Owners of large gardens and smallholdings move firewood, soil, gravel and mulch behind a riding mower. They need a two-wheeled, tow-behind dump cart that one person can load, tow and empty. The user often works beside a bed or a fence where there is no room to reverse, so the load must also be placeable to either side while the cart stays hitched. The release has to work by foot, because both hands are on the load. When the cart is put back level, it must lock without further attention.

The cart stands outdoors all year, in sun, frost and wet soil. It is towed over lawns, ruts and low kerbs. Buyers receive it in pieces and put it together with simple hand tools.

The maker builds steel and plastic garden equipment. Its blanking presses take sheet pieces up to 700 mm long.

| Item | Target or limit |
|---|---|
| Yearly volume | 20,000 |
| Payload | at least 280 kg |
| Volume, filled level | at least 200 litres |
| Tipping angle | at least 45° |
| Swing to each side for unloading | at least 35° |
| Garden gate to pass | 1,000 mm wide |
| Ground clearance, wheels aside | at least 150 mm |
| Empty mass | at most 30 kg |
| Mower's hitch plate | up to 10 mm thick, hole for a 12.7 mm pin, 250 to 300 mm above ground |
| Side force at the hitch, cart swung fully aside | 400 N |
| Foot force to release, foot centred | at most 100 N |
| Towing | up to 8 km/h, slopes up to 10° |

## Design

**What the load really is**

A level tub of damp soil at 1.4 kg per litre outweighs the 280 kg asked. My tub holds 224 litres (mean section 0.72 m² × 0.31 m), so 314 kg. I therefore size for 318 kg, or 3,120 N. Ruts at 8 km/h I take as twice the standing load: 3,120 N on each wheel.

The load's centre should lie a little ahead of the axle. Further back, the hitch would lift; further forward, tipping gets heavy. It lies about 62 mm ahead, and the hitch pin 1,030 mm ahead, so the hitch carries 3,120 × 62 / 1,030 = 188 N. On a 10° climb about 35 N is left. On a 10° descent with the hitch at 250 mm, which leans the load forward, it is about 410 N, or 820 N in a bump.

**Tub above the wheels**

A tub set 150 mm lower, between the wheels, would be easier to load. But the drawbar's rear end, now about 287 mm up, would then hang at 137 mm, below the 150 mm limit. So the floor stands 201 mm above the axle, level with the tyre tops, and its lower sides are rounded to clear the tyres.

The rear lip, 586 mm behind and 464 mm above the axle, ends the tip on the ground: asin(203/747) + atan(464/586) = 54°.

Sheet steel 1 mm thick over the tub's 2 m², rim included, weighs 16 kg; HDPE at 3.8 mm weighs 7 kg. The steel tub would take the cart to about 36 kg. At 20,000 a year I injection mould the tub. Vacuum forming would thin the corners and couldn't make the 1.8 mm webs under the rim. Moulding asks for an even wall, sloping sides and no undercut. Steps, grooves and ribs give the stiffness. The ribs deepen to 29 mm to lie on the crossbeam, and two 3 mm bolsters thicken the floor over the frame's ends.

**Swinging the wheels with the tub**

A turntable under the tub would leave the wheels behind, and the tub would have to tip over a tyre. Instead the drawbar carries a vertical swivel, with a horizontal tilt bolt just behind it. Tub, frame and wheels turn together, so the lip always comes down behind the wheels.

The clevis between the two axes turns on a 16 mm shoulder bolt. Its nut tightens against a 12 mm shoulder around an 11 mm stack, so the joint stays free. An 8 mm block under the clevis meets the drawbar's end at 40°. The 400 N side force acts 934 mm out: 374 N m, or about 13 kN at the block's 28 mm lever. In the bolt's shoulder that is about 65 MPa of shear. The same side force puts about 5.7 kN on each 5 mm pivot ear.

**Carrying the load down to the wheels**

A U of 25 × 25 × 2 mm S235 tube holds the tub. About 44% of the load lies behind the crossbeam, on average 215 mm back, or 191 mm behind the frame's seat there. That gives 131 N m per side, 107 MPa, and 214 MPa in a bump against 235, even if the tub carried nothing itself.

Folded saddles sit over a 40 × 40 × 4 mm crossbeam, and legs drop from it to stub axles. A through axle would add 1.5 kg between the legs. Without one, the corner between leg and beam takes the whole wheel moment, so it has a gusset. The gusset's tip pulls on the beam's lower wall. In a 3 mm wall I estimate 190 MPa there standing with 318 kg, and a bump would double that to 380 MPa, too much even for S355. So the beam is S355 with a 4 mm wall, for 0.5 kg more: about 380 × 3/4 = 285 MPa in a bump, still to be tested. The legs are S355 too, as the axle holes weaken their walls.

The axle is bent most at the leg's outer face: 3,120 N × 142 mm on 25 mm bar is 289 MPa, against 345 for S355 bar this thick. Plain 20 mm bar, to suit the wheel bore, would see 564 MPa. So I use 25 mm bright bar and turn only the journal down, to 19.8 mm.

**A drawbar in two lengths**

The drawbar is 978 mm long and the presses stop at 700 mm. Two folded channels lap over 117 mm with six M8 bolts. The rear one is 4 mm thick, for the swivel; the front one is 3 mm. At the first splice bolts, 480 mm behind the pin, a bump on the descent bends the front channel with 394 N m: about 310 MPa across the holes, against 355.

At the tip, an offset 8 mm strap forms a fork with a 24 mm gap. A 10 mm hitch plate can pitch in it, and is held both up and down. Strap and channels are bent at 1.5 thicknesses, so their S355 must be ordered as cold-forming strip.

**Letting go by foot, locking by itself**

A folded post on the drawbar carries the tub frame's catch. Its pointed tongue enters an oval hole, centres the swing from 12 mm off and then holds it straight. A sprung hook reaches 9 mm over the catch. Coming down, the catch pushes the hook aside by its ramp.

A hand lever would be simpler, but the hands are busy. The pad is 55 mm ahead of the lever's pivot. The spring is stretched 27 mm at 5.65 N/mm, so it pulls 153 N at a 21.7 mm arm: 60 N at the pad. A 14° swing draws the hook 11 mm clear. The ends of the drawbar's slot stop the lever.

**Making and buying**

Small sheet pieces are blanked or folded in dies. The drawbar channels and post are blanked, then folded on a brake, with holes kept off the bends. Tubes are sawn and drilled in jigs; the frame is bent at one radius. The swivel bolt is cold headed. Weldments are powder coated, so folded pieces have 0.4 mm of play a side.

Bought: 406 × 102 mm pneumatic wheels rated 200 kg each (on level ground they carry at most 173 kg), hitch pin, clips, washers, bolts and nuts. The tilt and pedal bolts have plain shanks where parts turn on them.

**Putting it together**

The factory welds and coats the axle frame, tub frame, clevis, rear channel and pedal. Then:

1. Bolt the strap to the front channel, and lap and bolt the channels.
2. Fit lever and anchor, hook the spring into the lever and draw it round the anchor with a puller.
3. Fit the clevis to the drawbar, then the axle frame to the clevis.
4. Fit the wheels.
5. Bolt the tub frame to the beam and the tub to the frame.

**Check against the brief**

The model doesn't have the cross tubes yet that the tub's floor needs before release, nor the damper that tipping needs.

- Yearly volume: the processes suit 20,000; costs not worked out.
- Payload 280 kg: not met yet. By the sums above the steel stays below yield, even with 318 kg; fatigue at the welds of axles and gussets, and the legs' walls at the axle holes, still have to be worked out. For the tub I estimate 19 MPa in its floor standing with 318 kg, against a yield of 25; a bump with 280 kg makes it 19 × 2 × 280/318 = 33. Before release, cross tubes under the ribs must carry the floor, at about 0.6 kg each; their number has to be worked out, and beam and tub tested over bumps with 318 kg.
- Volume: met, 224 litres.
- Tipping angle: met, 54°.
- Swing: met, 40° each way, and about 38° if the play all goes one way.
- Gate: met, 875 mm over the axle ends.
- Clearance: met, 177 mm under the legs.
- Mass: 27.5 kg as drawn, but open with the cross tubes. Four of them would make it 29.9 kg, too close to 30 for rounded weights, so it must be added up again, with damper and grip, once the number of tubes is fixed.
- Hitch: met. The tub rides level at about 300 mm and leans forward 3° at 250 mm.
- Side force: to be tested. I estimate that the stop bears 450 N m against 374.
- Foot force: met, 60 N at the pad's middle.
- Slopes: met for hitch load, which stays downward on a 10° climb. Across a 10° slope, 280 kg puts about 180 kg on the lower wheel, within its 200 kg; 318 kg would use up the rating. Towing at 8 km/h is to be tested.
- Weather: not shown. The HDPE must be ordered UV-stabilised; its toughness in frost and the coats in wet soil are to be tested.
- Locking by itself: the ramp is drawn for it; whether an empty tub is heavy enough to push the hook aside has to be worked out.
- Hand tools: spanners, hex key and pliers do, except for the spring. Its puller isn't among the pieces yet and must be packed.

Weak spots still open, on which the buyer has yet to be asked:

- Tipping 318 kg spread level takes about 330 N at the rim, and 410 N on a 250 mm hitch: both hands, or part of the load taken out first. A grip further forward would ease it and has to be worked out. Set more than 12 mm further back, the load would lift the hitch on a 10° climb.
- There is no damper: past its balance, a full load throws the tub over, onto any foot behind. So the top of the rear rim is hot-stamped in white, as refuse bins are: "Keep clear of this edge". The manual must say it too. A warning doesn't slow the tub, so a damper must be worked out before release.
- At full tip the rear wall lies about level, so some soil must be raked out.
- A full load left for weeks will make the floor creep; the cross tubes' spacing must allow for it.
- Let down at 38 to 40° of swing, the tub's floor meets the pedal pad; the pad must sit lower or the stop act earlier.
- The deep ribs make the tub 346 mm high, which costs carton height.

design.py (build123d, millimetres) builds the pieces and their assembly, and ends with product, the parts list, where each made piece names the folder of its shop programs. Its other words: bodies: what moves as one, the first standing still; joins: how the copies of a body hold; joints: a tree, each at 0 in the pose drawn; after: joints that move first; holds_by: the pair that keeps a setting, or hand, or load; flexible: thin and springy; stops: copies that meet at the end of a range; rolls: how it runs on the floor; springs: their two ends; order: each copy with the way it comes from, and how far; show: about six seconds of the product at work; comes_out: pulls right out; along: threaded on before the wire is fixed; bends: pressed aside as the other moves; in_place: wound, tied or threaded where it sits; carries: the load of its use; yearly: how many are made in a year; spec: the ratings, loads, sizes and flows of such a product. Part 1 of 2:

FILE: design.py
"""Tow-behind swivel dump cart for 318 kg: a moulded tub on a welded steel frame, tipped and swung aside."""
from math import asin, atan2, cos, degrees, hypot, radians, sin, tan

from build123d import *


# Wheels. Sizes of tub and frames count from the middle of the axle, with the tub level: y to the rear, z up.
TYRE_D, TYRE_W, TREAD_DEPTH, TREAD_BLOCKS = 406, 102, 4, 56
RIM_SEAT_D, RIM_D, RIM_W = 203, 232, 76  # 4.00-8 rim
TRACK, HUB_L, HUB_D, HUB_BORE = 766, 84, 42, 20  # standard 20 mm wheel bore
BUSH_D, BUSH_L, BUSH_FLANGE = 35, 20, 3
VALVE = Rot(Z=200) * Pos(80, 0, 7) * Rot(Y=-45)

# Tub
WALL = 3.8
FLOOR_Z, LIP_Z, TOP_Z = 201, 464, 518
STEPS_Z, STEP_H, STEP_R, FLOOR_R, RIM_R = (264, 316, 368), 5, 2, 20, 10
TUB_ROWS = [  # z, half width, front, rear, corner radius
    (FLOOR_Z, 345, -509, 300, 82),
    (STEPS_Z[0], 351, -525, 344, 86),
    (STEPS_Z[0] + STEP_H, 360, -534, 355, 92),
    (STEPS_Z[1], 364, -540, 384, 92),
    (STEPS_Z[1] + STEP_H, 373, -549, 395, 98),
    (STEPS_Z[2], 378, -554, 427, 98),
    (STEPS_Z[2] + STEP_H, 387, -563, 438, 104),
    (TOP_Z + 10, 398, -582, 544, 86),
]
LIP = (LIP_Z, 432, -614, 586, 100)
RIM_DRAFT = 1.5
BILGE_AT, BILGE_R, BILGE_BLEND = (245, 310), 120, 16  # the round between floor and sides
RIB_PITCH, RIB_W, RIB_SLOPE, RIB_ENDS = 107, 36, 30, (-430, 275)
RIB_FRONT_H, RIB_REAR_H, RIB_SEAT = 16, 12, 45  # the ribs deepen toward a flat seat that lies on the crossbeam
BOLSTER_AT, BOLSTER_W, BOLSTER_L, BOLSTER_R = (235, 190), 80, 130, 25  # inside, where the floor bears on the frame's ends
BOLSTER_H, BOLSTER_BLEND = 3, 9
GROOVE_W, GROOVE_DEPTH, GROOVE_SLOPE, GROOVE_TOP = 24, 13, 30, 445  # grooves meet the walls in an edge
FRONT_GROOVES, SIDE_GROOVES = (-158, 158), (-305, -98, 109)
REAR_GROOVES = [k * RIB_PITCH for k in range(-2, 3)]  # between the floor's ribs
WEB_T, FRONT_WEBS, SIDE_WEBS = 1.8, (-215, 0, 215), (-470, -245, -20, 205, 430)
REAR_WEBS = [k * RIB_PITCH / 2 for k in range(-6, 7)]  # close together, as the tipped load stands on this lip

# Tub frame and catch
TUBE, TUBE_WALL, TUBE_R = 25, 2, 3
FRAME_X, FRAME_FRONT, FRAME_REAR = 225, -492, 205
FRAME_BEND = 85  # a little tight, so that it ends a tube's width before the bolt hole
TUB_BOLTS = [(side * FRAME_X, y) for y in (-381, 158) for side in (-1, 1)]  # drawn to 8 N m over the locknut's own drag
TUB_SEATS = [(x, y, FLOOR_Z + WALL + BOLSTER_H * (y > 0)) for x, y in TUB_BOLTS]  # the rear washers lie on the bolsters
TUB_HOLE, TUB_WASHER = 11, 2  # room for the tub to shrink and to swell in the sun
SADDLE_L, SADDLE_H, SADDLE_T = 48, 42, 4  # its bolt draws it shut on the beam, at 20 N m over the locknut's own drag
CATCH_W, CATCH_T, CATCH_L = 52, 3, 58
CATCH_HOLE_W, CATCH_HOLE_L = 28, 18  # drawn out sideways, so that it finds the post from 12 mm off

# Axle frame
BEAM, BEAM_L, BOX_WALL, BOX_R = 40, 496, 4, 5  # the gussets' tips pull on its wall
CAP_W, CAP_T, CAP_R, CAP_SUNK = 31.6, 3, 2, 2.5  # its weld lies in the beam's mouth, clear of the saddle
RIB_H = TUBE + SADDLE_T
BEAM_Z = FLOOR_Z - RIB_H - BEAM / 2
LEG_W, LEG_D, LEG_WALL, LEG_R, LEG_X, LEG_END = 40, 35, 3, 4, 221, -26
GUSSET_W, GUSSET_H, GUSSET_T = 64, 72, 4
EAR_T, EAR_R, EAR_ROOT, TILT_Y = 5, 15, 32, -57
AXLE_D, AXLE_HOLE, AXLE_PROUD = 25, 25, 4  # H11/h11: the bright bar slides in, taper first, to a stop on the jig
# It is welded all round at the leg's inner wall, and to the outer wall through the leg's open foot
JOURNAL_D, AXLE_TIP, AXLE_TAPER = 19.8, 9, 3
SPLIT_PIN_D, WASHER, END_PLAY, SLEEVE_D, SLEEVE_WALL = 3.2, 3, 0.5, 28, 1.2
PLAY = 0.4  # a side, between folded or sawn pieces and their coats
GUSSET_Y = -11
HUB_OUT = HUB_L / 2 + END_PLAY + WASHER
SLEEVE_L = TRACK / 2 - HUB_OUT - LEG_X - LEG_W / 2 - 2 * PLAY
SPLIT_PIN_X = TRACK / 2 + HUB_OUT + SPLIT_PIN_D / 2
AXLE_START, AXLE_STEP, AXLE_END = LEG_X - LEG_W / 2 - AXLE_PROUD, TRACK / 2 - HUB_OUT - AXLE_TAPER - 1, TRACK / 2 + HUB_OUT + AXLE_TIP

# Drawbar. Its sizes count from the swivel bolt, on the top of the rear channel.
BAR_T, BAR_W, BAR_H, TIP_H, TIP_L = 3, 60, 34, 24, 40
REAR_T = 4  # the rear channel carries the swivel, its stop and the latch post
S355_BEND = 1.5  # inside radius, in thicknesses
REAR_W, REAR_H = BAR_W + 2 * (REAR_T + PLAY), BAR_H + REAR_T
REAR_ENDS, FRONT_ENDS = (-472, 12), (-958, -355)
RAKE_TOP, RAKE = 12, 15  # the flanges' rear ends are cut back to clear the crossbeam
TONGUE_W, TONGUE_END = 32, 20  # the web runs on behind the swivel bolt
SPLICE_Y, SPLICE_Z = (-454, -396, -372), -25
CLEVIS_W, CLEVIS_T, CLEVIS_FRONT, CLEVIS_EAR_R = 63, 5, -20, 14
STOP_T, STOP_FACE, STOP_REAR = 8, (20, 38), 46  # a block under the clevis meets the drawbar's end and ends the swivel
EARS_W = CLEVIS_W + 2 * (EAR_T + END_PLAY)
TILT_BACK, TILT_UP = 41, 28  # the tilt bolt, from the swivel bolt
TILT_BOLT_L, TILT_SHANK = 100, 74  # ISO 4014: ears and clevis lie on its plain shank, and the nut can't pinch them
SHOULDER_D, SHOULDER_HOLE, SWIVEL_WASHER = 16, 16.5, 2
SWIVEL_PLAY = 1  # under the head, so that the tight nut leaves the coated plates free to turn
SHOULDER_L = CLEVIS_T + SWIVEL_WASHER + REAR_T + SWIVEL_PLAY
SWIVEL_THREAD, SWIVEL_THREAD_L, SWIVEL_AF, SWIVEL_HEAD = 12, 20, 22, 10
HITCH_W, HITCH_T, HITCH_GAP, HITCH_REAR, HITCH_STEP = 40, 8, 24, -759, -859
HITCH_BEND, HITCH_SLOPE = S355_BEND * HITCH_T, 60
HITCH_BOLTS, PIN_Y = (-780, -826), -934
PIN_D, PIN_HOLE, PIN_L, CLIP_WIRE = 12.7, 13.5, 44.5, 2.4  # standard 1/2 in hitch pin
PIN_Z, CLIP_DOWN, CLIP_PULL = HITCH_GAP + HITCH_T - REAR_T, 39, 50

# Latch. The catch rests on a folded post, whose point centres the swivel and holds it straight
POST_Y, POST_H, POST_W, POST_T = -395, 53, 42, 4
POST_FOOT, POST_REACH = 20, 31  # its flanges reach forward, and take the frame if the tub is let down askew
POINT_W, POINT_H, POINT_R = 24, 22, 2
TAB_W, TAB_PLAY = 18, 0.5  # the post's foot stands in a slot for welding
CATCH_FRONT, ANCHOR_Y = -426, -518
LEVER_T, PEDAL_Y, PEDAL_SWING, TAIL = 6, -421, 14, 22
PEDAL_BOLT_L, PEDAL_SHANK = 80, 58  # ISO 4014: the lever turns on its plain shank
NECK, HEEL = (-27, -7), 10  # the lever's front and rear edge, and its heel in the slot, from the pivot
HOOK_GAP, HOOK_OVER, RAMP_L, RAMP_H = 1.5, 9, 16, 28  # over the catch
HOOK_Z, NOSE = POST_H + CATCH_T + HOOK_GAP - SPLICE_Z, CATCH_FRONT + HOOK_OVER - PEDAL_Y
SLOT_W = LEVER_T + 2  # the pedal bolt's locknut stays off the flange, so that the lever swings freely
SLOT_ENDS = (PEDAL_Y + NECK[0] / cos(radians(PEDAL_SWING)) + SPLICE_Z * tan(radians(PEDAL_SWING)), PEDAL_Y + HEEL)
PAD_W, PAD_L, PAD_T, PAD_Y, PAD_Z = 50, 58, 4, -55, 113  # level, and ahead of the pivot: a foot treads straight down
PAD_SLOTS, PAD_SLOT_L, PAD_SLOT_W = [(side * 12, y, side * 15) for y in (-8, 4, 16) for side in (-1, 1)], 14, 4
SPACER_D, SPACER_WALL, PEDAL_SPACER_L = 12, 1.5, 23.4
SPRING_WIRE, SPRING_D, SPRING_COILS, SPRING_FREE = 3, 26, 12, 79

ANCHOR_Z, ANCHOR_WASHER = -REAR_T - BAR_T - PEDAL_SPACER_L, 2
SPRING_FROM = Vector(0, ANCHOR_Y - (SPACER_D + SPRING_WIRE) / 2, ANCHOR_Z + 2.2 * SPRING_WIRE)  # one hook round the anchor's spacer, over a washer wider than its eye
SPRING_TO = Vector(0, PEDAL_Y - 1, SPLICE_Z - TAIL)  # the other through the lever's tail
SPRING_L = (SPRING_TO - SPRING_FROM).length

M8_HOLE, M10_HOLE, PIVOT_HOLE, PEDAL_HOLE, SPRING_HOLE = 9, 11, 10.5, 8.4, 6
FLATS = {8: 13, 10: 16, 12: 18}
STANDING, HANGING = (Align.CENTER, Align.CENTER, Align.MIN), (Align.CENTER, Align.CENTER, Align.MAX)
FRONT_HOLES = [(M8_HOLE, ANCHOR_Y), *[(M10_HOLE, y) for y in HITCH_BOLTS], (PIN_HOLE, PIN_Y)]

SWIVEL, SWIVEL_RANGE = 26.2, 40
FALL = 3  # latched, the drawbar falls so many degrees: the tub rides level on a hitch 300 above the ground


def to_ground(height, reach, rise):
    """How far an arm leans down from a pivot at that height until its point (reach, rise) lies on the ground."""
    return degrees(asin(height / hypot(reach, rise)) + atan2(rise, reach))


def cart_at(angle):
    return Pos(0, 0, TYRE_D / 2) * Rot(X=-angle)


def drawbar_pitch(angle, swivel):
    """The drawbar's slope, with its tip on the ground and the tub tipped by angle."""
    tip = (ON_CLEVIS * Rot(Z=swivel) * TIP).position
    return to_ground((cart_at(angle) * TILT).position.Z, -tip.Y, tip.Z)


TILT, ON_CLEVIS = Pos(0, TILT_Y, BEAM_Z), Pos(0, -TILT_BACK, -TILT_UP)
TIP = Pos(-BAR_W / 2, FRONT_ENDS[0] + 0.5, -REAR_T - TIP_H)
LATCHED_BAR = TILT * Rot(X=FALL) * ON_CLEVIS
DUMP = to_ground(TYRE_D / 2, LIP[3], LIP_Z)
PITCH = drawbar_pitch(DUMP, SWIVEL)
SHUT = DUMP + PITCH - FALL
PARKED = DUMP + to_ground(TYRE_D / 2, -(LATCHED_BAR * TIP).position.Y, (LATCHED_BAR * TIP).position.Z)
CART = cart_at(DUMP)
TILT_AT = (CART * TILT).position
CLEVIS = Pos(TILT_AT) * Rot(X=PITCH) * ON_CLEVIS
BAR = CLEVIS * Rot(Z=SWIVEL)
PEDAL = BAR * Pos(0, PEDAL_Y, SPLICE_Z)
CATCH = LATCHED_BAR * Pos(0, POST_Y, POST_H)


def on_catch(y, z):
    """A point of the tub frame, as the catch has it."""
    return tuple((CATCH.inverse() * Pos(0, y, z)).position)[1:]


# Outlines of the sheet pieces: corners with their radii. Flanges start and end at the web's outer face.
CATCH_Y = CATCH_FRONT - POST_Y
CATCH_SIDE = [(CATCH_Y, 0, 0), (CATCH_Y, 66, 7), (*on_catch(FRAME_FRONT - TUBE / 2, FLOOR_Z - 7), 5),
              (*on_catch(FRAME_FRONT - TUBE / 2, FLOOR_Z - TUBE), 2), (*on_catch(-466, FLOOR_Z - TUBE), 3), (CATCH_Y + CATCH_L, 8, 0), (CATCH_Y + CATCH_L, 0, 0)]
CLEVIS_BOLT_Z, CLEVIS_REAR = TILT_UP - SWIVEL_WASHER, TILT_BACK + CLEVIS_EAR_R
CLEVIS_SIDE = [(CLEVIS_FRONT, 0, 0), (CLEVIS_FRONT, 12, 0), (CLEVIS_FRONT + 12, CLEVIS_BOLT_Z + 11, 8),
               (CLEVIS_REAR, CLEVIS_BOLT_Z + CLEVIS_EAR_R + 2, CLEVIS_EAR_R), (CLEVIS_REAR, 0, 0)]
SADDLE_W = BEAM + 2 * (SADDLE_T + PLAY)
SADDLE_SIDE = [(-SADDLE_L / 2, 0, 0), (-SADDLE_L / 2, -SADDLE_H, 4), (SADDLE_L / 2, -SADDLE_H, 4), (SADDLE_L / 2, 0, 0)]
REAR_SIDE = [(REAR_ENDS[0], 0, 0), (REAR_ENDS[0], -REAR_H, 3), (REAR_ENDS[1] - RAKE, -REAR_H, 3), (REAR_ENDS[1], -RAKE_TOP, 0), (REAR_ENDS[1], 0, 0)]
FRONT_SIDE = [(FRONT_ENDS[0], 0, 0), (FRONT_ENDS[0], -TIP_H, 3), (FRONT_ENDS[0] + TIP_L, -BAR_H, 20), (FRONT_ENDS[1], -BAR_H, 3), (FRONT_ENDS[1], 0, 0)]
SLOT = [(side * SLOT_W / 2, SLOT_ENDS[end], 1) for side, end in ((-1, 0), (1, 0), (1, 1), (-1, 1))]
POST_SLOT = [(x * (TAB_W / 2 + TAB_PLAY), POST_Y + y * (POST_T + TAB_PLAY) / 2, 1) for x, y in ((-1, -1), (1, -1), (1, 1), (-1, 1))]
POST_SIDE = [(0, 0, 0), (0, POST_FOOT, 2), (POST_H, POST_REACH, 3), (POST_H, 0, 0)]
POINT = [(POINT_W / 2, POST_H, 0), (POINT_W / 2, POST_H + CATCH_T, 3)]
POINT += [(0, POST_H + POINT_H, POINT_R), *[(-x, y, r) for x, y, r in POINT[::-1]]]
TAB = [(-TAB_W / 2, 0, 0), (-TAB_W / 2, TAB_PLAY - REAR_T, 2), (TAB_W / 2, TAB_PLAY - REAR_T, 2), (TAB_W / 2, 0, 0)]
TONGUE = [(TONGUE_W / 2 + 4, REAR_ENDS[1], 0), (TONGUE_W / 2, REAR_ENDS[1], 2), (TONGUE_W / 2 - 9, TONGUE_END, 10)]
TONGUE += [(-x, y, r) for x, y, r in TONGUE[::-1]]
STOP = [(*tuple((Rot(Z=SWIVEL_RANGE) * Pos(x, REAR_ENDS[1])).position)[:2], 4) for x in STOP_FACE]
STOP += [(STOP[1][0], STOP_REAR, 4)]
STOP += [(-x, y, r) for x, y, r in STOP[::-1]]
EAR_BACK = -TILT_Y - BEAM / 2
EAR = [(EAR_BACK, -EAR_ROOT / 2, 0), (EAR_BACK, EAR_ROOT / 2, 0), (-EAR_R, EAR_R, EAR_R - 1), (-EAR_R, -EAR_R, EAR_R - 1)]
GUSSET = [(6, 0, 0), (GUSSET_W, 0, 0), (GUSSET_W, 4, 2), (4, GUSSET_H, 2), (0, GUSSET_H, 0), (0, 6, 0)]
CAP = [(x * CAP_W / 2, y * CAP_W / 2, CAP_R) for x, y in ((-1, -1), (1, -1), (1, 1), (-1, 1))]
HITCH_PLAN = [(x * HITCH_W / 2, y, 12) for x, y in ((-1, FRONT_ENDS[0]), (1, FRONT_ENDS[0]), (1, HITCH_REAR), (-1, HITCH_REAR))]
PAD = [(x * PAD_W / 2, y * PAD_L / 2, 6) for x, y in ((-1, -1), (1, -1), (1, 1), (-1, 1))]
LEVER = [(-9, -TAIL - 10, 7), (HEEL, -TAIL - 10, 7), (HEEL, 3 - SPLICE_Z, 4), (NECK[1], 48, 10),  # tail and heel
         (NECK[1], HOOK_Z, 2), (NOSE, HOOK_Z, 1.5), (NOSE, HOOK_Z + 4, 5), (NOSE - RAMP_L, HOOK_Z + RAMP_H, 4),  # hook and its ramp
         (PAD_Y + 22, PAD_Z, 3), (PAD_Y - 18, PAD_Z, 2.5), (PAD_Y - 18, PAD_Z - 8, 3), (NECK[0], 68, 25), (NECK[0], 14, 10), (-9, -7, 10)]


def rounded(corners):
    with BuildSketch() as plan:
        with BuildLine():
            Polyline(*[c[:2] for c in corners], close=True)
        make_face()
        for x, y, r in corners:
            if r:
                fillet(plan.vertices().sort_by_distance((x, y, 0))[0], r)
    return plan.sketch


def folded(side, width, t, bend=1):
    """A U of sheet along y, its web on z = 0, bent at an inside radius of so many thicknesses."""
    far = 100 if side[1][1] > 0 else -100
    with BuildPart() as u:
        with BuildSketch(Plane.XZ):
            for inset, mode in ((0, Mode.ADD), (t, Mode.SUBTRACT)):
                x, z, r = width / 2 - inset, inset * far / 100, (bend + 1) * t - inset
                add(rounded([(-x, far, 0), (-x, z, r), (x, z, r), (x, far, 0)]), mode=mode)
        extrude(amount=1000, both=True)
        with BuildSketch(Plane.YZ):
            add(rounded(side))
        extrude(amount=width, both=True, mode=Mode.INTERSECT)
    return u.part


def drills(plane, d, *centres):
    """What through holes take away."""
    with BuildPart() as holes:
        with BuildSketch(plane):
            with Locations(*centres):
                Circle(d / 2)
        extrude(amount=300, both=True)
    return holes.part


def box_section(w, h, wall, r):
    with BuildSketch() as section:
        RectangleRounded(w, h, r)
        RectangleRounded(w - 2 * wall, h - 2 * wall, r - wall, mode=Mode.SUBTRACT)
    return section.sketch


def tub_ring(z, half, front, rear, r, inset=0):
    with BuildSketch(Plane.XY.offset(z)) as ring:
        with Locations((0, (front + rear) / 2)):
            RectangleRounded(2 * (half - inset), rear - front - 2 * inset, r - inset)
    return ring.sketch


def edges_at(part, z):
    return [e for e in part.edges() if all(abs((e @ s).Z - z) < 1e-3 for s in (0, 0.5, 1))]


def groove_planes():
    """For each groove, a plane on its floor: x runs up the wall from the origin, z points out."""
    (z0, half0, front0, rear0, _), (z1, half1, front1, rear1, _) = TUB_ROWS[0], TUB_ROWS[-1]
    walls = [((x, front0, z0), (x, front1, z1), (0, -1, 0)) for x in FRONT_GROOVES]
    walls += [((s * half0, y, z0), (s * half1, y, z1), (s, 0, 0)) for y in SIDE_GROOVES for s in (-1, 1)]
    walls += [((x, rear0, z0), (x, rear1, z1), (0, 1, 0)) for x in REAR_GROOVES]
    for foot, head, out in walls:
        up = (Vector(head) - foot).normalized()
        yield Plane(foot, up, up.cross(Vector(out)).cross(up)).offset(-GROOVE_DEPTH)


def tub_form(inset):
    """The tub as a solid: its outside, or with inset = WALL the room in it."""
    rows = []
    for z, half, front, rear, r in TUB_ROWS:
        lift, ease = (1, 0.45) if z == FLOOR_Z else (0.55, 0.15)  # these keep the steps and the sloping rear as thick as the sides
        rows.append((z + lift * inset, half, front, rear + ease * inset, r))
    top = TOP_Z - WALL + inset
    with BuildPart() as form:
        loft([tub_ring(*row, 0.92 * inset) for row in rows], ruled=True)
        fillet(edges_at(form.part, rows[0][0]), FLOOR_R - inset)
        for k, row in enumerate(rows[1:-1]):
            fillet(edges_at(form.part, row[0]), STEP_R + (WALL - inset if k % 2 else inset))
        split(bisect_by=Plane.XY.offset(top), keep=Keep.BOTTOM)
        extrude(tub_ring(top, *TUB_ROWS[-1][1:], -RIM_R), WALL / 2)
        fillet(form.faces().filter_by(Plane.XY).sort_by(Axis.Z)[-2].inner_wires()[0].edges(), RIM_R - WALL + inset)
        with BuildSketch(Plane.XZ):
            with Locations((BILGE_AT[0], STEPS_Z[0] - STEP_H)):
                Rectangle(150, 100, align=(Align.MIN, Align.MAX))
            with Locations(BILGE_AT):
                Circle(BILGE_R - inset, mode=Mode.SUBTRACT)
            mirror(about=Plane.YZ)
        extrude(amount=700, both=True, mode=Mode.SUBTRACT)
        bilges = [f for f in form.faces().filter_by(GeomType.CYLINDER) if abs((f.radius or 0) - BILGE_R + inset) < 0.01]
        fillet([e for f in bilges for e in f.edges()], BILGE_BLEND - inset)
        with Locations((0, 0, FLOOR_Z - RIB_H + inset)):
            with GridLocations(RIB_PITCH, 0, 4, 1):
                add(floor_rib(inset))
        half = GROOVE_W / 2 + inset * tan(radians(45 - GROOVE_SLOPE / 2))
        add([plane.offset(-inset) * ridge(2 * (GROOVE_TOP - FLOOR_Z) / plane.x_dir.Z, half, 40, GROOVE_SLOPE) for plane in groove_planes()], mode=Mode.SUBTRACT)
        if inset:
            with Locations((0, BOLSTER_AT[1], FLOOR_Z + inset)):
                with GridLocations(2 * BOLSTER_AT[0], 0, 2, 1):
                    add(bolster(), mode=Mode.SUBTRACT)
    return form.part


def bolster():
    """A low pad on z = 0 that blends into the floor all round."""
    with BuildPart() as pad:
        for z, inset in ((0, 0), (BOLSTER_H, BOLSTER_BLEND)):
            with BuildSketch(Plane.XY.offset(z)):
                RectangleRounded(BOLSTER_W - 2 * inset, BOLSTER_L - 2 * inset, BOLSTER_R - inset)
        loft(ruled=True)
    return pad.part

def floor_rib(inset):
    """A rib along y with round ends: its seat lies on z = 0, and it grows shallower toward both ends."""
    (front, rear), high, side = RIB_ENDS, RIB_H + 10, tan(radians(RIB_SLOPE))
    half = RIB_W / 2 - inset * tan(radians(45 - RIB_SLOPE / 2))
    with BuildPart() as rib:
        for z in (-1, high):
            with BuildSketch(Plane.XY.offset(z)):
                with Locations((0, (front + rear) / 2)):
                    SlotCenterToCenter(rear - front - RIB_W, 2 * (half + z * side), 90)
        loft(ruled=True)
        with BuildSketch(Plane.YZ):
            add(rounded([(front - RIB_W, high, 0), (front - RIB_W, RIB_H - RIB_FRONT_H, 0), (-RIB_SEAT, 0, 200), (RIB_SEAT, 0, 200),
                         (rear + RIB_W, RIB_H - RIB_REAR_H, 0), (rear + RIB_W, high, 0)]))
        extrude(amount=RIB_PITCH, both=True, mode=Mode.INTERSECT)
        sole = [e for f in rib.faces() if f.normal_at().Z < -0.9 for e in f.edges()]
        fillet([e for e in sole if sole.count(e) == 1], 9 - inset)
    return rib.part


def ridge(length, half, high, slope):
    """A groove along x with round ends: flat on z = 0, its sides opening upward."""
    with BuildPart() as part:
        for z in (0, high):
            with BuildSketch(Plane.XY.offset(z)):
                SlotCenterToCenter(length, 2 * (half + z * tan(radians(slope))))
        loft(ruled=True)
        fillet(edges_at(part.part, 0), half / 3)
    return part.part

def rim_form(inset):
    """The turned-down rim as a solid: its outside, or with inset = WALL the hollow under it."""
    top = TOP_Z - inset
    with BuildPart() as form:
        loft([tub_ring(*LIP, inset), tub_ring(top, *LIP[1:], inset + (top - LIP_Z) * tan(radians(RIM_DRAFT)))], ruled=True)
        fillet(edges_at(form.part, top), RIM_R - inset)
    return form.part


def rim_webs():
    """The webs that tie the rim's skirt to the walls."""
    places = [Pos(x, LIP[2]) * Rot(Z=-90) for x in FRONT_WEBS] + [Pos(x, LIP[3]) * Rot(Z=90) for x in REAR_WEBS]
    places += [Pos(side * LIP[1], y) * Rot(Z=90 - 90 * side) for y in SIDE_WEBS for side in (-1, 1)]
    with BuildPart() as web:
        with BuildSketch(Plane.YZ):
            Polygon((-WEB_T / 2, LIP_Z + 3), (WEB_T / 2, LIP_Z + 3), (WEB_T / 2 + 0.45, TOP_Z), (-WEB_T / 2 - 0.45, TOP_Z), align=None)
        extrude(amount=-100)
    return [place * web.part for place in places]


def make_tub():
    with BuildPart() as tub:
        add(rim_form(0))
        add(rim_form(WALL) - rim_webs(), mode=Mode.SUBTRACT)
        add(tub_form(0))
        add(tub_form(WALL), mode=Mode.SUBTRACT)
        add(drills(Plane.XY, TUB_HOLE, *TUB_BOLTS), mode=Mode.SUBTRACT)
    return tub.part


def make_tub_frame():
    with BuildPart() as frame:
        with BuildLine(Plane.XY.offset(FLOOR_Z - TUBE / 2)):
            FilletPolyline((-FRAME_X, FRAME_REAR), (-FRAME_X, FRAME_FRONT), (FRAME_X, FRAME_FRONT), (FRAME_X, FRAME_REAR), radius=FRAME_BEND)
        with BuildSketch(Plane.XZ.offset(-FRAME_REAR)):
            with Locations((-FRAME_X, FLOOR_Z - TUBE / 2)):
                add(box_section(TUBE, TUBE, TUBE_WALL, TUBE_R))
        sweep()
        add(drills(Plane.XY, M8_HOLE, *TUB_BOLTS), mode=Mode.SUBTRACT)
    return frame.part


def make_catch():
    with BuildPart() as catch:
        add(folded(CATCH_SIDE, CATCH_W, CATCH_T))
        with BuildSketch():
            SlotOverall(CATCH_HOLE_W, CATCH_HOLE_L)
        extrude(amount=CATCH_T, mode=Mode.SUBTRACT)
    return catch.part


def make_saddle():
    with BuildPart() as saddle:
        add(folded(SADDLE_SIDE, SADDLE_W, SADDLE_T))
        add(drills(Plane.YZ, M10_HOLE, (0, -SADDLE_T - BEAM / 2)), mode=Mode.SUBTRACT)
    return saddle.part


def make_crossbeam():
    with BuildPart() as beam:
        with BuildSketch(Plane.YZ):
            add(box_section(BEAM, BEAM, BOX_WALL, BOX_R))
        extrude(amount=BEAM_L / 2, both=True)
        add(drills(Plane.XZ, M10_HOLE, (-FRAME_X, 0), (FRAME_X, 0)), mode=Mode.SUBTRACT)
    return beam.part


def make_beam_cap():
    with BuildPart() as cap:
        extrude(rounded(CAP), CAP_T, (0, 0, 1))
    return cap.part


def make_leg():
    with BuildPart() as leg:
        with BuildSketch(Plane.XY.offset(LEG_END)):
            add(box_section(LEG_W, LEG_D, LEG_WALL, LEG_R))
        extrude(amount=BEAM_Z - BEAM / 2 - LEG_END)
        add(drills(Plane.YZ, AXLE_HOLE, (0, 0)), mode=Mode.SUBTRACT)
    return leg.part


def make_gusset():
    with BuildPart() as gusset:
        extrude(rounded(GUSSET), GUSSET_T, (0, 0, 1))
    return gusset.part


def make_pivot_ear():
    with BuildPart() as ear:
        extrude(rounded(EAR), EAR_T, (0, 0, 1))
        add(drills(Plane.XY, PIVOT_HOLE, (0, 0)), mode=Mode.SUBTRACT)
    return ear.part


def make_stub_axle():
    """Along z, from the middle of the cart."""
    with BuildPart() as axle:
        with BuildSketch(Plane.XZ):
            Polygon((0, AXLE_START), (AXLE_D / 2, AXLE_START), (AXLE_D / 2, AXLE_STEP), (JOURNAL_D / 2, AXLE_STEP + AXLE_TAPER),
                    (JOURNAL_D / 2, AXLE_END - 1), (JOURNAL_D / 2 - 1, AXLE_END), (0, AXLE_END), align=None)
        revolve(axis=Axis.Z)
        add(drills(Plane.YZ, SPLIT_PIN_D, (0, SPLIT_PIN_X)), mode=Mode.SUBTRACT)
    return axle.part


def make_clevis():
    with BuildPart() as clevis:
        add(folded(CLEVIS_SIDE, CLEVIS_W, CLEVIS_T))
        add(drills(Plane.XY, SHOULDER_HOLE, (0, 0)), mode=Mode.SUBTRACT)
        add(drills(Plane.YZ, PIVOT_HOLE, (TILT_BACK, CLEVIS_BOLT_Z)), mode=Mode.SUBTRACT)
    return clevis.part


def make_swivel_stop():
    with BuildPart() as stop:
        extrude(rounded(STOP), STOP_T, (0, 0, 1))
    return stop.part


def make_swivel_bolt():
    with BuildPart() as bolt:
        add(hexagon(SWIVEL_AF, SWIVEL_HEAD))
        Cylinder(SHOULDER_D / 2, SHOULDER_L, align=HANGING)
        Cylinder(SWIVEL_THREAD / 2, SHOULDER_L + SWIVEL_THREAD_L, align=HANGING)
        chamfer(bolt.edges().sort_by(Axis.Z)[0], 1)
    return bolt.part


def channel(side, width, t, top, holes):
    """A length of the drawbar, with the splice holes and the pedal's slot; its top lies at z = top."""
    with BuildPart() as bar:
        with Locations((0, 0, top)):
            add(folded(side, width, t, S355_BEND))
        add(drills(Plane.YZ, M8_HOLE, *[(y, SPLICE_Z) for y in (*SPLICE_Y, PEDAL_Y)]), mode=Mode.SUBTRACT)
        with BuildSketch():
            add(rounded(SLOT))
            for d, y in holes:
                with Locations((0, y)):
                    Circle(d / 2)
        extrude(amount=-10, mode=Mode.SUBTRACT)
    return bar.part


def make_rear_drawbar():
    with BuildPart() as bar:
        add(channel(REAR_SIDE, REAR_W, REAR_T, 0, []))
        extrude(rounded([(TONGUE[0][0], 0, 0), *TONGUE, (TONGUE[-1][0], 0, 0)]), REAR_T, (0, 0, -1))
        extrude(rounded(POST_SLOT), REAR_T, (0, 0, -1), mode=Mode.SUBTRACT)
        add(drills(Plane.XY, SHOULDER_HOLE, (0, 0)), mode=Mode.SUBTRACT)
    return bar.part


def make_front_drawbar():
    return channel(FRONT_SIDE, BAR_W, BAR_T, -REAR_T, FRONT_HOLES)


def make_latch_post():
    with BuildPart() as post:
        add(folded(POST_SIDE, POST_W, POST_T))
        for outline in (POINT, TAB):
            extrude(rounded(outline), POST_T, (0, 0, 1))
    return post.part


def make_hitch_bracket():
    t, rise = HITCH_T, HITCH_GAP
    knee, shift = HITCH_STEP - rise / tan(radians(HITCH_SLOPE)), t * tan(radians(HITCH_SLOPE / 2))
    with BuildPart() as strap:
        with BuildSketch(Plane.YZ):
            add(rounded([(HITCH_REAR, 0, 0), (HITCH_REAR, t, 0), (HITCH_STEP + shift, t, HITCH_BEND), (knee + shift, rise + t, HITCH_BEND + t),
                         (FRONT_ENDS[0], rise + t, 0), (FRONT_ENDS[0], rise, 0), (knee, rise, HITCH_BEND), (HITCH_STEP, 0, HITCH_BEND + t)]))
        extrude(amount=HITCH_W, both=True)
        with BuildSketch():
            add(rounded(HITCH_PLAN))
        extrude(amount=rise + t, mode=Mode.INTERSECT)
        add(drills(Plane.XY, M10_HOLE, *[(0, y) for y in HITCH_BOLTS]), mode=Mode.SUBTRACT)
        add(drills(Plane.XY, PIN_HOLE, (0, PIN_Y)), mode=Mode.SUBTRACT)
    return strap.part


def make_pedal_lever():
    with BuildPart() as lever:
        extrude(rounded(LEVER), LEVER_T, (0, 0, 1))
        add(drills(Plane.XY, PEDAL_HOLE, (0, 0)), mode=Mode.SUBTRACT)
        add(drills(Plane.XY, SPRING_HOLE, (0, -TAIL)), mode=Mode.SUBTRACT)
    return lever.part


def make_pedal_pad():
    with BuildPart() as pad:
        with BuildSketch():
            add(rounded(PAD))
            for x, y, angle in PAD_SLOTS:
                with Locations((x, y)):
                    SlotOverall(PAD_SLOT_L, PAD_SLOT_W, angle, mode=Mode.SUBTRACT)
        extrude(amount=PAD_T)
    return pad.part


def make_wheel_spacer():
    return ring(SLEEVE_D, SLEEVE_D - 2 * SLEEVE_WALL, SLEEVE_L)


def make_pedal_spacer():
    return ring(SPACER_D, SPACER_D - 2 * SPACER_WALL, PEDAL_SPACER_L)


def make_latch_spring():
    hook = (SPRING_D - SPRING_WIRE) / 2
    start = 2 * hook - SPRING_WIRE / 2
    with BuildPart() as spring:
        with Locations((0, 0, start)):
            add(ring(SPRING_D, SPRING_D - 2 * SPRING_WIRE, SPRING_L - 2 * start))
        with Locations((0, 0, hook), (0, 0, SPRING_L - hook)):
            Torus(hook, SPRING_WIRE / 2 - 0.05, rotation=(90, 0, 0))
        with Locations((hook, 0, SPRING_L / 2)):
            Cylinder(SPRING_WIRE / 2 - 0.1, SPRING_L - 2 * hook)
        Box(2 * SPRING_D, 2 * SPRING_D, SPRING_L, align=STANDING, mode=Mode.INTERSECT)
    return spring.part


# Bought parts
def ring(outside, bore, high):
    with BuildPart() as part:
        with BuildSketch():
            Circle(outside / 2)
            Circle(bore / 2, mode=Mode.SUBTRACT)
        extrude(amount=high)
    return part.part


def turned(corners):
    with BuildPart() as part:
        with BuildSketch(Plane.XZ):
            add(rounded(corners))
        revolve(axis=Axis.Z)
    return part.part


def hexagon(flats, high):
    with BuildPart() as part:
        with BuildSketch():
            RegularPolygon(flats / 2, 6, major_radius=False)
        extrude(amount=high)
        add(turned([(0, 0, 0), (0.6 * flats, 0, 0), (0.6 * flats, high - 0.07 * flats, 0), (0.48 * flats, high, 0), (0, high, 0)]), mode=Mode.INTERSECT)
    return part.part


def hex_bolt(d, length):
    with BuildPart() as bolt:
        add(hexagon(FLATS[d], {8: 5.3, 10: 6.4}[d]))
        Cylinder(d / 2, length, align=HANGING)
        chamfer(bolt.edges().sort_by(Axis.Z)[0], 0.6)
    return bolt.part


def button_screw(length):
    with BuildPart() as screw:
        add(turned([(0, -length, 0), (4, -length, 0), (4, 0, 0), (7, 0, 0), (7, 0.7, 0), (5.6, 3.4, 5), (2.9, 4.4, 0), (0, 4.4, 0)]))
        with BuildSketch(Plane.XY.offset(1.6)):
            RegularPolygon(2.5, 6, major_radius=False)
        extrude(amount=3, mode=Mode.SUBTRACT)
    return screw.part


def locknut(d):
    high, collar = {8: (6.8, 9.2), 10: (8.4, 11.4), 12: (10.8, 14.4)}[d]
    with BuildPart() as nut:
        add(hexagon(FLATS[d], high))
        with Locations((0, 0, high)):
            Cone(0.47 * FLATS[d], 0.4 * FLATS[d], collar - high, align=STANDING)
        Hole(d / 2)
    return nut.part


def make_hitch_pin():
    with BuildPart() as pin:
        add(turned([(0, -PIN_L, 0), (PIN_D / 2, -PIN_L, 1.5), (PIN_D / 2, 0, 0), (8.5, 0, 0), (8.5, 4, 1), (0, 4, 0)]))
        add(drills(Plane.XZ, CLIP_WIRE + 0.5, (0, -CLIP_DOWN)), mode=Mode.SUBTRACT)
    return pin.part


def make_hairpin_clip():
    with BuildPart() as clip:
        with BuildLine():
            FilletPolyline((0, 16), (0, -42), (11, -42), (11, -30), (3.2, -9), (8.6, 0), (3.2, 9), (8, 16), radius=5)
        with BuildSketch(Plane.XZ.offset(-16)):
            Circle(CLIP_WIRE / 2)
        sweep()
    return clip.part


def make_split_pin():
    gap, end = SPLIT_PIN_D / 4, JOURNAL_D / 2 + 0.9
    half = [(-7, 8.2), (-end, 3.6), (-end, gap), (end, gap), (end + 0.5, 3.2), (end + 6, 3.2)]
    with BuildPart() as pin:
        with BuildLine() as path:
            FilletPolyline(*half, *[(x, -y) for x, y in half[::-1]], radius=1)
        with BuildSketch(path.wire() ^ 0):
            Circle(0.7)
        sweep()
    return pin.part


def make_tyre():
    section, bead = TYRE_W / 2, RIM_W / 2 - 2.5
    middle = TYRE_D / 2 - TREAD_DEPTH - section
    with BuildPart() as tyre:
        with BuildSketch(Plane.XZ):
            with Locations((middle, 0)):
                Circle(section)
            Rectangle(RIM_D, TYRE_W, mode=Mode.SUBTRACT)
            with Locations((RIM_SEAT_D / 2, 0)):
                Rectangle(30, 2 * bead, align=(Align.MIN, Align.CENTER))
                Rectangle(60, 2 * bead - 20, mode=Mode.SUBTRACT)
            with Locations((middle, 0)):
                Circle(section - 6, mode=Mode.SUBTRACT)
        revolve(axis=Axis.Z)
        add([Rot(Z=(k + row / 2) * 360 / TREAD_BLOCKS) * Pos(middle, 0) * Rot(Y=90 - lean) * Pos(Z=section - 2.5) * block
             for row, (lean, block) in enumerate(tread_rows()) for k in range(TREAD_BLOCKS)])
    return tyre.part


def tread_rows():
    """Five staggered rows of six-sided blocks, and a row of bars on each shoulder: how far each leans, and its block."""
    with BuildPart() as block:
        with BuildSketch():
            RegularPolygon(9.5, 6)
        extrude(amount=TREAD_DEPTH + 2.3)
    with BuildPart() as bar:
        Box(19, 12, TREAD_DEPTH + 0.8, align=STANDING)
    return [(-65, bar.part), *[(lean, block.part) for lean in (-41, -20.5, 0, 20.5, 41)], (65, bar.part)]


def make_valve():
    return VALVE * turned([(0, 0, 0), (6.5, 0, 0), (6.5, 5, 0), (4, 16, 0), (4, 24, 0), (4.8, 24, 0), (4.8, 34, 1.5), (0, 34, 0)])


def make_rim():
    hub, edge, seat = HUB_L / 2 - BUSH_FLANGE, RIM_W / 2, RIM_SEAT_D / 2
    with BuildPart() as rim:
        add(turned([(BUSH_D / 2, 0, 0), (BUSH_D / 2, hub, 0), (HUB_D / 2, hub, 0), (HUB_D / 2, 14, 2), (42, 12, 6), (52, 2, 6), (72, 2, 6), (86, 16, 5), (88, 21, 3),
                    (seat - 3, 23, 3), (seat - 2, edge, 5), (RIM_D / 2, edge, 1.5), (RIM_D / 2, edge - 2.5, 0), (seat, edge - 2.5, 0), (seat, 20, 3), (90, 17, 2), (80, 0, 0)]))
        mirror(about=Plane.XY)
        add(make_valve(), mode=Mode.SUBTRACT)
    return rim.part


def make_hub_bush():
    return turned([(HUB_BORE / 2, -BUSH_L, 0), (BUSH_D / 2, -BUSH_L, 0), (BUSH_D / 2, 0, 0), (HUB_D / 2 + 1, 0, 0), (HUB_D / 2 + 1, BUSH_FLANGE, 1.5), (HUB_BORE / 2, BUSH_FLANGE, 0)])


def outward(side, x, y=0, z=0):
    """A place x from the middle on the left (-1) or right (1), whose z points to that side."""
    return Pos(side * x, y, z) * Rot(Y=90 * side)


SIDES, OVER = (-1, 1), Rot(X=180)
UPRIGHT = Plane.YZ.location
SPLICE = [(side, y) for y in SPLICE_Y for side in SIDES]
WHEELS = [CART * outward(side, TRACK / 2) for side in SIDES]
HUB_ENDS = [wheel * flip for wheel in WHEELS for flip in (Pos(), OVER)]

if __name__ == "__main__":
    leg, gusset, ear, axle, saddle = make_leg(), make_gusset(), make_pivot_ear(), make_stub_axle(), make_saddle()
    tyre, rim, valve, bush, split_pin = make_tyre(), make_rim(), make_valve(), make_hub_bush(), make_split_pin()
    cap, sleeve, pedal_spacer = make_beam_cap(), make_wheel_spacer(), make_pedal_spacer()
    nut8, nut10, tub_screw = locknut(8), locknut(10), button_screw(45)
    splice_bolt, hitch_bolt, beam_bolt = hex_bolt(8, 20), hex_bolt(10, 30), hex_bolt(10, 65)
    tub_washer, wheel_washer = ring(40, 8.4, TUB_WASHER), ring(37, 21, WASHER)
    assembly = Compound(children=[
        CART * make_tub(),  # Tub-1
        CART * make_tub_frame(),  # Tub frame-1
        CART * CATCH * make_catch(),  # Catch-1

        *[CART * Pos(side * FRAME_X, 0, FLOOR_Z - TUBE) * Rot(Z=90) * saddle for side in SIDES],  # Saddle
        *[CART * Pos(x, y, z) * tub_washer for x, y, z in TUB_SEATS],  # Tub washer
        *[CART * Pos(x, y, z + TUB_WASHER) * tub_screw for x, y, z in TUB_SEATS],  # Tub screw
        *[CART * Pos(x, y, FLOOR_Z - TUBE) * OVER * nut8 for x, y in TUB_BOLTS],  # Tub nut
        CART * Pos(Z=BEAM_Z) * make_crossbeam(),  # Crossbeam-1
        *[CART * outward(side, BEAM_L / 2 - CAP_SUNK - CAP_T, 0, BEAM_Z - (BEAM - CAP_W) / 2 + BOX_WALL) * cap for side in SIDES],  # Beam cap
        *[CART * Pos(side * LEG_X) * leg for side in SIDES],  # Leg
        *[CART * Pos(side * (LEG_X - LEG_W / 2), GUSSET_Y + side * GUSSET_T / 2, BEAM_Z - BEAM / 2) * Rot(Z=90 + 90 * side) * Rot(X=-90) * gusset for side in SIDES],  # Gusset
        *[CART * Pos(side * (EARS_W - EAR_T) / 2 - EAR_T / 2, TILT_Y, BEAM_Z) * UPRIGHT * ear for side in SIDES],  # Pivot ear
        *[CART * outward(side, 0) * axle for side in SIDES],  # Stub axle
        *[CART * Pos(side * FRAME_X, SADDLE_W / 2, BEAM_Z) * Rot(X=-90) * beam_bolt for side in SIDES],  # Beam bolt

        *[CART * Pos(side * FRAME_X, -SADDLE_W / 2, BEAM_Z) * Rot(X=90) * nut10 for side in SIDES],  # Beam nut
        *[CART * outward(side, LEG_X + LEG_W / 2 + PLAY) * sleeve for side in SIDES],  # Wheel spacer
        *[end * Pos(Z=HUB_L / 2 + END_PLAY) * wheel_washer for end in HUB_ENDS],  # Wheel washer
        *[CART * outward(side, SPLIT_PIN_X) * split_pin for side in SIDES],  # Split pin
        *[wheel * tyre for wheel in WHEELS],  # Tyre
        *[wheel * rim for wheel in WHEELS],  # Rim
        *[wheel * valve for wheel in WHEELS],  # Valve
        *[end * Pos(Z=HUB_L / 2 - BUSH_FLANGE) * bush for end in HUB_ENDS],  # Hub bush
        CART * outward(-1, EARS_W / 2, TILT_Y, BEAM_Z) * hex_bolt(10, TILT_BOLT_L),  # Tilt bolt-1
        CART * outward(1, EARS_W / 2 + END_PLAY, TILT_Y, BEAM_Z) * nut10,  # Tilt nut-1
        CLEVIS * Pos(Z=SWIVEL_WASHER) * make_clevis(),  # Clevis-1
        CLEVIS * Pos(Z=SWIVEL_WASHER - STOP_T) * make_swivel_stop(),  # Swivel stop-1
        BAR * ring(40, 17, SWIVEL_WASHER),  # Swivel washer-1
        BAR * Pos(Z=SHOULDER_L - REAR_T) * make_swivel_bolt(),  # Swivel bolt-1
        BAR * Pos(Z=-REAR_T - WASHER) * ring(37, 13, WASHER),  # Large washer-1
        BAR * Pos(Z=-REAR_T - WASHER) * OVER * locknut(12),  # Swivel nut-1
        BAR * make_rear_drawbar(),  # Rear drawbar-1
        BAR * make_front_drawbar(),  # Front drawbar-1
        *[BAR * outward(side, REAR_W / 2, y, SPLICE_Z) * splice_bolt for side, y in SPLICE],  # Splice bolt
        *[BAR * outward(side, BAR_W / 2 - BAR_T, y, SPLICE_Z) * OVER * nut8 for side, y in SPLICE],  # Splice nut
        BAR * Pos(0, POST_Y + POST_T / 2) * Rot(X=90) * make_latch_post(),  # Latch post-1
        BAR * Pos(0, ANCHOR_Y, -REAR_T) * button_screw(40),  # Anchor screw-1
        BAR * Pos(0, ANCHOR_Y, ANCHOR_Z) * pedal_spacer,  # Anchor spacer-1
        BAR * Pos(0, ANCHOR_Y, ANCHOR_Z) * OVER * ring(24, 8.4, ANCHOR_WASHER),  # Anchor washer-1
        BAR * Pos(0, ANCHOR_Y, ANCHOR_Z - ANCHOR_WASHER) * OVER * nut8,  # Anchor nut-1
        PEDAL * Pos(X=-LEVER_T / 2) * UPRIGHT * make_pedal_lever(),  # Pedal lever-1
        PEDAL * Pos(0, PAD_Y, PAD_Z) * make_pedal_pad(),  # Pedal pad-1
        *[PEDAL * outward(side, BAR_W / 2 - BAR_T - PEDAL_SPACER_L) * pedal_spacer for side in SIDES],  # Pedal spacer
        PEDAL * outward(-1, REAR_W / 2) * hex_bolt(8, PEDAL_BOLT_L),  # Pedal bolt-1
        PEDAL * outward(1, REAR_W / 2 + END_PLAY) * nut8,  # Pedal nut-1
        BAR * Plane(SPRING_FROM, (1, 0, 0), SPRING_TO - SPRING_FROM).location * make_latch_spring(),  # Latch spring-1
        BAR * Pos(Z=-REAR_T) * make_hitch_bracket(),  # Hitch bracket-1
        *[BAR * Pos(0, y, HITCH_T - REAR_T) * hitch_bolt for y in HITCH_BOLTS],  # Hitch bolt
        *[BAR * Pos(0, y, -REAR_T - BAR_T) * OVER * nut10 for y in HITCH_BOLTS],  # Hitch nut
        BAR * Pos(0, PIN_Y, PIN_Z) * make_hitch_pin(),  # Hitch pin-1
        BAR * Pos(0, PIN_Y, PIN_Z - CLIP_DOWN) * make_hairpin_clip(),  # Hairpin clip-1
    ])


def at(frame, x=0, y=0, z=0):
    return list((frame * Pos(x, y, z)).position)


def way(frame, x=0, y=0, z=0):
    return list((frame * Pos(x, y, z)).position - frame.position)


def names(piece, count):
    return [f"{piece}-{k + 1}" for k in range(count)]


def made(name, material, finish):
    return {name: {"folder": name.lower().replace(" ", "_"), "material": material, "finish": finish}}


def shank_bolt(d, pitch, shank, length):
    thread = {"male": True, "d": d, "pitch": pitch, "from": [0, 0, -shank], "to": [0, 0, -length]}
    return {"bought": f"ISO4014 M{d}x{length} 8.8 hexagon bolt with plain shank", "material": "steel", "finish": ZINC, "threads": [thread]}


def put(copies, frame, x=0, y=0, z=0):
    """A step of the assembly: the copies come from (x, y, z) off their place."""
    travel = hypot(x, y, z)
    return {"put": copies if isinstance(copies, list) else [copies], "from": way(frame, x / travel, y / travel, z / travel), "travel": travel}


def both(piece, frame, x, y=0, z=0):
    return [put(f"{piece}-{k + 1}", frame, side * x, y, z) for k, side in enumerate(SIDES)]


def sliding(lowered, swivel, seconds, **more):
    tilt = lowered + PITCH - drawbar_pitch(DUMP - lowered, SWIVEL - swivel)
    return {"move": {"dump": lowered, "swivel": swivel, "tilt": tilt, **more}, "seconds": seconds, "steady": True}


def wheel_parts(k):
    return [f"Rim-{k}", f"Tyre-{k}", f"Valve-{k}", f"Hub bush-{2 * k - 1}", f"Hub bush-{2 * k}"]


S235, S355, ORANGE, BLACK, ZINC = "mild steel S235", "structural steel S355", "#ee5a1c paint", "black paint", "zinc steel"
WHEEL = "pneumatic wheel 16 x 4 in (4.00-8), 20 mm bore, 200 kg"
product = {
    "name": "Tow-behind swivel dump cart",
    "yearly": 20000,
    "pieces": {
        **made("Tub", "HDPE", "black plastic"),  # hot-stamped in white on top of the rear rim: "Keep clear of this edge"
        **made("Tub frame", S235, ORANGE), **made("Catch", S235, ORANGE), **made("Saddle", S235, ORANGE),
        **made("Crossbeam", S355, ORANGE), **made("Beam cap", S235, ORANGE), **made("Leg", S355, ORANGE), **made("Gusset", S235, ORANGE),
        **made("Pivot ear", S235, ORANGE), **made("Stub axle", S355, ORANGE), **made("Clevis", S235, ORANGE), **made("Swivel stop", S235, ORANGE),
        **made("Rear drawbar", S355, ORANGE), **made("Front drawbar", S355, ORANGE), **made("Latch post", S235, ORANGE), **made("Hitch bracket", S355, BLACK),
        **made("Pedal lever", S235, BLACK), **made("Pedal pad", S235, BLACK), **made("Latch spring", "spring steel", ZINC),
        **made("Wheel spacer", S235, "#5c544d paint"), **made("Pedal spacer", S235, ZINC),
        "Anchor spacer": {"folder": "pedal_spacer", "material": S235, "finish": ZINC},
        "Swivel bolt": {"folder": "swivel_bolt", "material": "cold-heading steel C10C", "finish": ZINC,
                        "threads": [{"male": True, "d": SWIVEL_THREAD, "pitch": 1.75, "from": [0, 0, -SHOULDER_L - 2.5], "to": [0, 0, -SHOULDER_L - SWIVEL_THREAD_L]}]},
        # Tyre, rim, valve and bushes come as one wheel
        "Tyre": {"bought": WHEEL, "material": "rubber", "finish": "black rubber", "grams": 1500},
        "Rim": {"bought": WHEEL, "material": "steel", "finish": "#38383a paint", "grams": 1300},
        "Valve": {"bought": WHEEL, "material": "rubber", "finish": "black rubber", "grams": 10},
        "Hub bush": {"bought": WHEEL, "material": "sintered steel", "finish": ZINC, "grams": 60},
        "Hitch pin": {"bought": "clevis pin 1/2 x 1-3/4 in", "material": "steel", "finish": ZINC},
        "Hairpin clip": {"bought": "hairpin clip 3/32 in for a 1/2 in pin", "material": "spring steel", "finish": ZINC, "flexible": True},
        "Split pin": {"bought": "ISO1234 split pin 3.2x32", "material": "steel", "finish": ZINC},
        "Tub washer": {"bought": "mudguard washer 8.4 x 40 x 2", "material": "steel", "finish": ZINC},
        "Large washer": {"bought": "ISO7093 M12 large washer", "material": "steel", "finish": ZINC},
        "Swivel washer": {"bought": "mudguard washer 17 x 40 x 2", "material": "steel", "finish": ZINC},
        "Anchor washer": {"bought": "ISO7093 M8 large washer", "material": "steel", "finish": ZINC},
        "Tilt bolt": shank_bolt(10, 1.5, TILT_SHANK, TILT_BOLT_L),
        "Pedal bolt": shank_bolt(8, 1.25, PEDAL_SHANK, PEDAL_BOLT_L),
        **{name: {"bought": size, "finish": ZINC} for name, size in {
            "Tub screw": "ISO7380 M8x45", "Splice bolt": "ISO4017 M8x20", "Hitch bolt": "ISO4017 M10x30", "Beam bolt": "ISO4017 M10x65",
            "Tub nut": "ISO7040 M8", "Splice nut": "ISO7040 M8", "Pedal nut": "ISO7040 M8",
            "Hitch nut": "ISO7040 M10", "Beam nut": "ISO7040 M10", "Tilt nut": "ISO7040 M10", "Swivel nut": "ISO7040 M12",
            "Anchor screw": "ISO7380 M8x40", "Anchor nut": "ISO7040 M8", "Wheel washer": "ISO7089 M20"}.items()},
    },
    "bodies": {
        "axle line": names("Wheel spacer", 2),
        # The wheel washers lie loose on the axles, and the tilt bolt may turn in its holes
        "cart": ["Tub-1", "Tub frame-1", "Catch-1", "Crossbeam-1", "Tilt bolt-1", "Tilt nut-1",
                 *[n for piece in ("Tub washer", "Tub screw", "Tub nut", "Wheel washer") for n in names(piece, 4)],
                 *[n for piece in ("Saddle", "Beam cap", "Leg", "Gusset", "Pivot ear", "Stub axle", "Beam bolt", "Beam nut", "Split pin") for n in names(piece, 2)]],
        "clevis": ["Clevis-1", "Swivel stop-1"],
        "drawbar": ["Rear drawbar-1", "Front drawbar-1", "Hitch bracket-1", "Latch spring-1", "Pedal bolt-1", "Pedal nut-1",
                    "Swivel bolt-1", "Swivel washer-1", "Large washer-1", "Swivel nut-1", *names("Splice bolt", 6), *names("Splice nut", 6),
                    "Latch post-1", "Anchor screw-1", "Anchor spacer-1", "Anchor washer-1", "Anchor nut-1",
                    *[n for piece in ("Hitch bolt", "Hitch nut", "Pedal spacer") for n in names(piece, 2)]],
        "pedal": ["Pedal lever-1", "Pedal pad-1"],
        "hitch pin": ["Hitch pin-1"],
        "clip": ["Hairpin clip-1"],
        "left wheel": wheel_parts(1),
        "right wheel": wheel_parts(2),
    },
    "joins": [  # MIG fillet welds
        ["Catch-1", "Tub frame-1", "weld"], ["Pedal pad-1", "Pedal lever-1", "weld"], ["Swivel stop-1", "Clevis-1", "weld"],
        ["Latch post-1", "Rear drawbar-1", "weld"],
        *[[f"{a}-{k}", b, "weld"] for k in (1, 2) for a, b in (("Saddle", "Tub frame-1"), ("Leg", "Crossbeam-1"), ("Pivot ear", "Crossbeam-1"),
                                                              ("Beam cap", "Crossbeam-1"), ("Gusset", "Crossbeam-1"), ("Gusset", f"Leg-{k}"), ("Stub axle", f"Leg-{k}"))],
    ],
    "joints": [
        # Dump and tilt are one movement, as the drawbar's tip stays on the hitch or the ground; weight keeps the tipped tub on its rear lip
        {"name": "dump", "type": "hinge", "on": "axle line", "moves": "cart", "at": at(CART), "axis": [1, 0, 0], "range": [0, PARKED],
         "after": {"swivel": SWIVEL, "pedal": PEDAL_SWING, "tilt": SHUT}, "holds_by": "hand"},
        # Shut, the pedal's hook holds the catch down, and the catch pushes the hook aside by itself as it closes
        {"name": "tilt", "type": "hinge", "on": "cart", "moves": "clevis", "at": list(TILT_AT), "axis": [-1, 0, 0], "range": [0, SHUT],
         "after": {"swivel": SWIVEL, "pedal": PEDAL_SWING}, "holds_by": "hand"},
        # It swings, hitched, as soon as the catch is off the post; latched, the post holds it straight
        {"name": "swivel", "type": "hinge", "on": "clevis", "moves": "drawbar", "at": at(BAR), "axis": way(BAR, z=-1),
         "range": [SWIVEL - SWIVEL_RANGE, SWIVEL + SWIVEL_RANGE], "after": {"tilt": PITCH}, "holds_by": "hand"},
        {"name": "pedal", "type": "hinge", "on": "drawbar", "moves": "pedal", "at": at(PEDAL), "axis": way(BAR, x=1), "range": [0, PEDAL_SWING]},
        {"name": "hitch pin", "type": "slide", "on": "drawbar", "moves": "hitch pin", "at": at(BAR, 0, PIN_Y), "axis": way(BAR, z=1),
         "range": [0, PIN_L + 5], "comes_out": True, "after": {"tilt": PITCH, "clip": CLIP_PULL}, "holds_by": "hand"},
        # Pulled off, the clip stays in the hand and doesn't rise with the pin
        {"name": "clip", "type": "slide", "on": "hitch pin", "moves": "clip", "at": at(BAR, 0, PIN_Y, PIN_Z - CLIP_DOWN), "axis": way(BAR, y=-1),
         "range": [0, CLIP_PULL], "comes_out": True, "after": {"tilt": PITCH}, "holds_by": ["Hairpin clip-1", "Hitch pin-1"]},
        *[{"name": f"{side} wheel", "type": "hinge", "on": "cart", "moves": f"{side} wheel", "at": at(wheel), "axis": [1, 0, 0]} for side, wheel in zip(("left", "right"), WHEELS)],
    ],
    "stops": [
        {"joint": "pedal", "at": 0, "between": ["Pedal lever-1", "Rear drawbar-1"]},
        {"joint": "pedal", "at": PEDAL_SWING, "between": ["Pedal lever-1", "Rear drawbar-1"]},
        {"joint": "tilt", "at": SHUT, "between": ["Catch-1", "Latch post-1"]},
        *[{"joint": "swivel", "at": SWIVEL + side * SWIVEL_RANGE, "between": ["Swivel stop-1", "Rear drawbar-1"]} for side in SIDES],
    ],
    "bends": [["Hairpin clip-1", "Hitch pin-1"]],
    "rolls": {"along": [0, -1, 0], "wheels": [["left wheel", "Tyre-1"], ["right wheel", "Tyre-2"]]},
    "springs": [{"copy": "Latch spring-1", "from": ["drawbar", at(BAR, *SPRING_FROM)], "to": ["pedal", at(BAR, *SPRING_TO)]}],
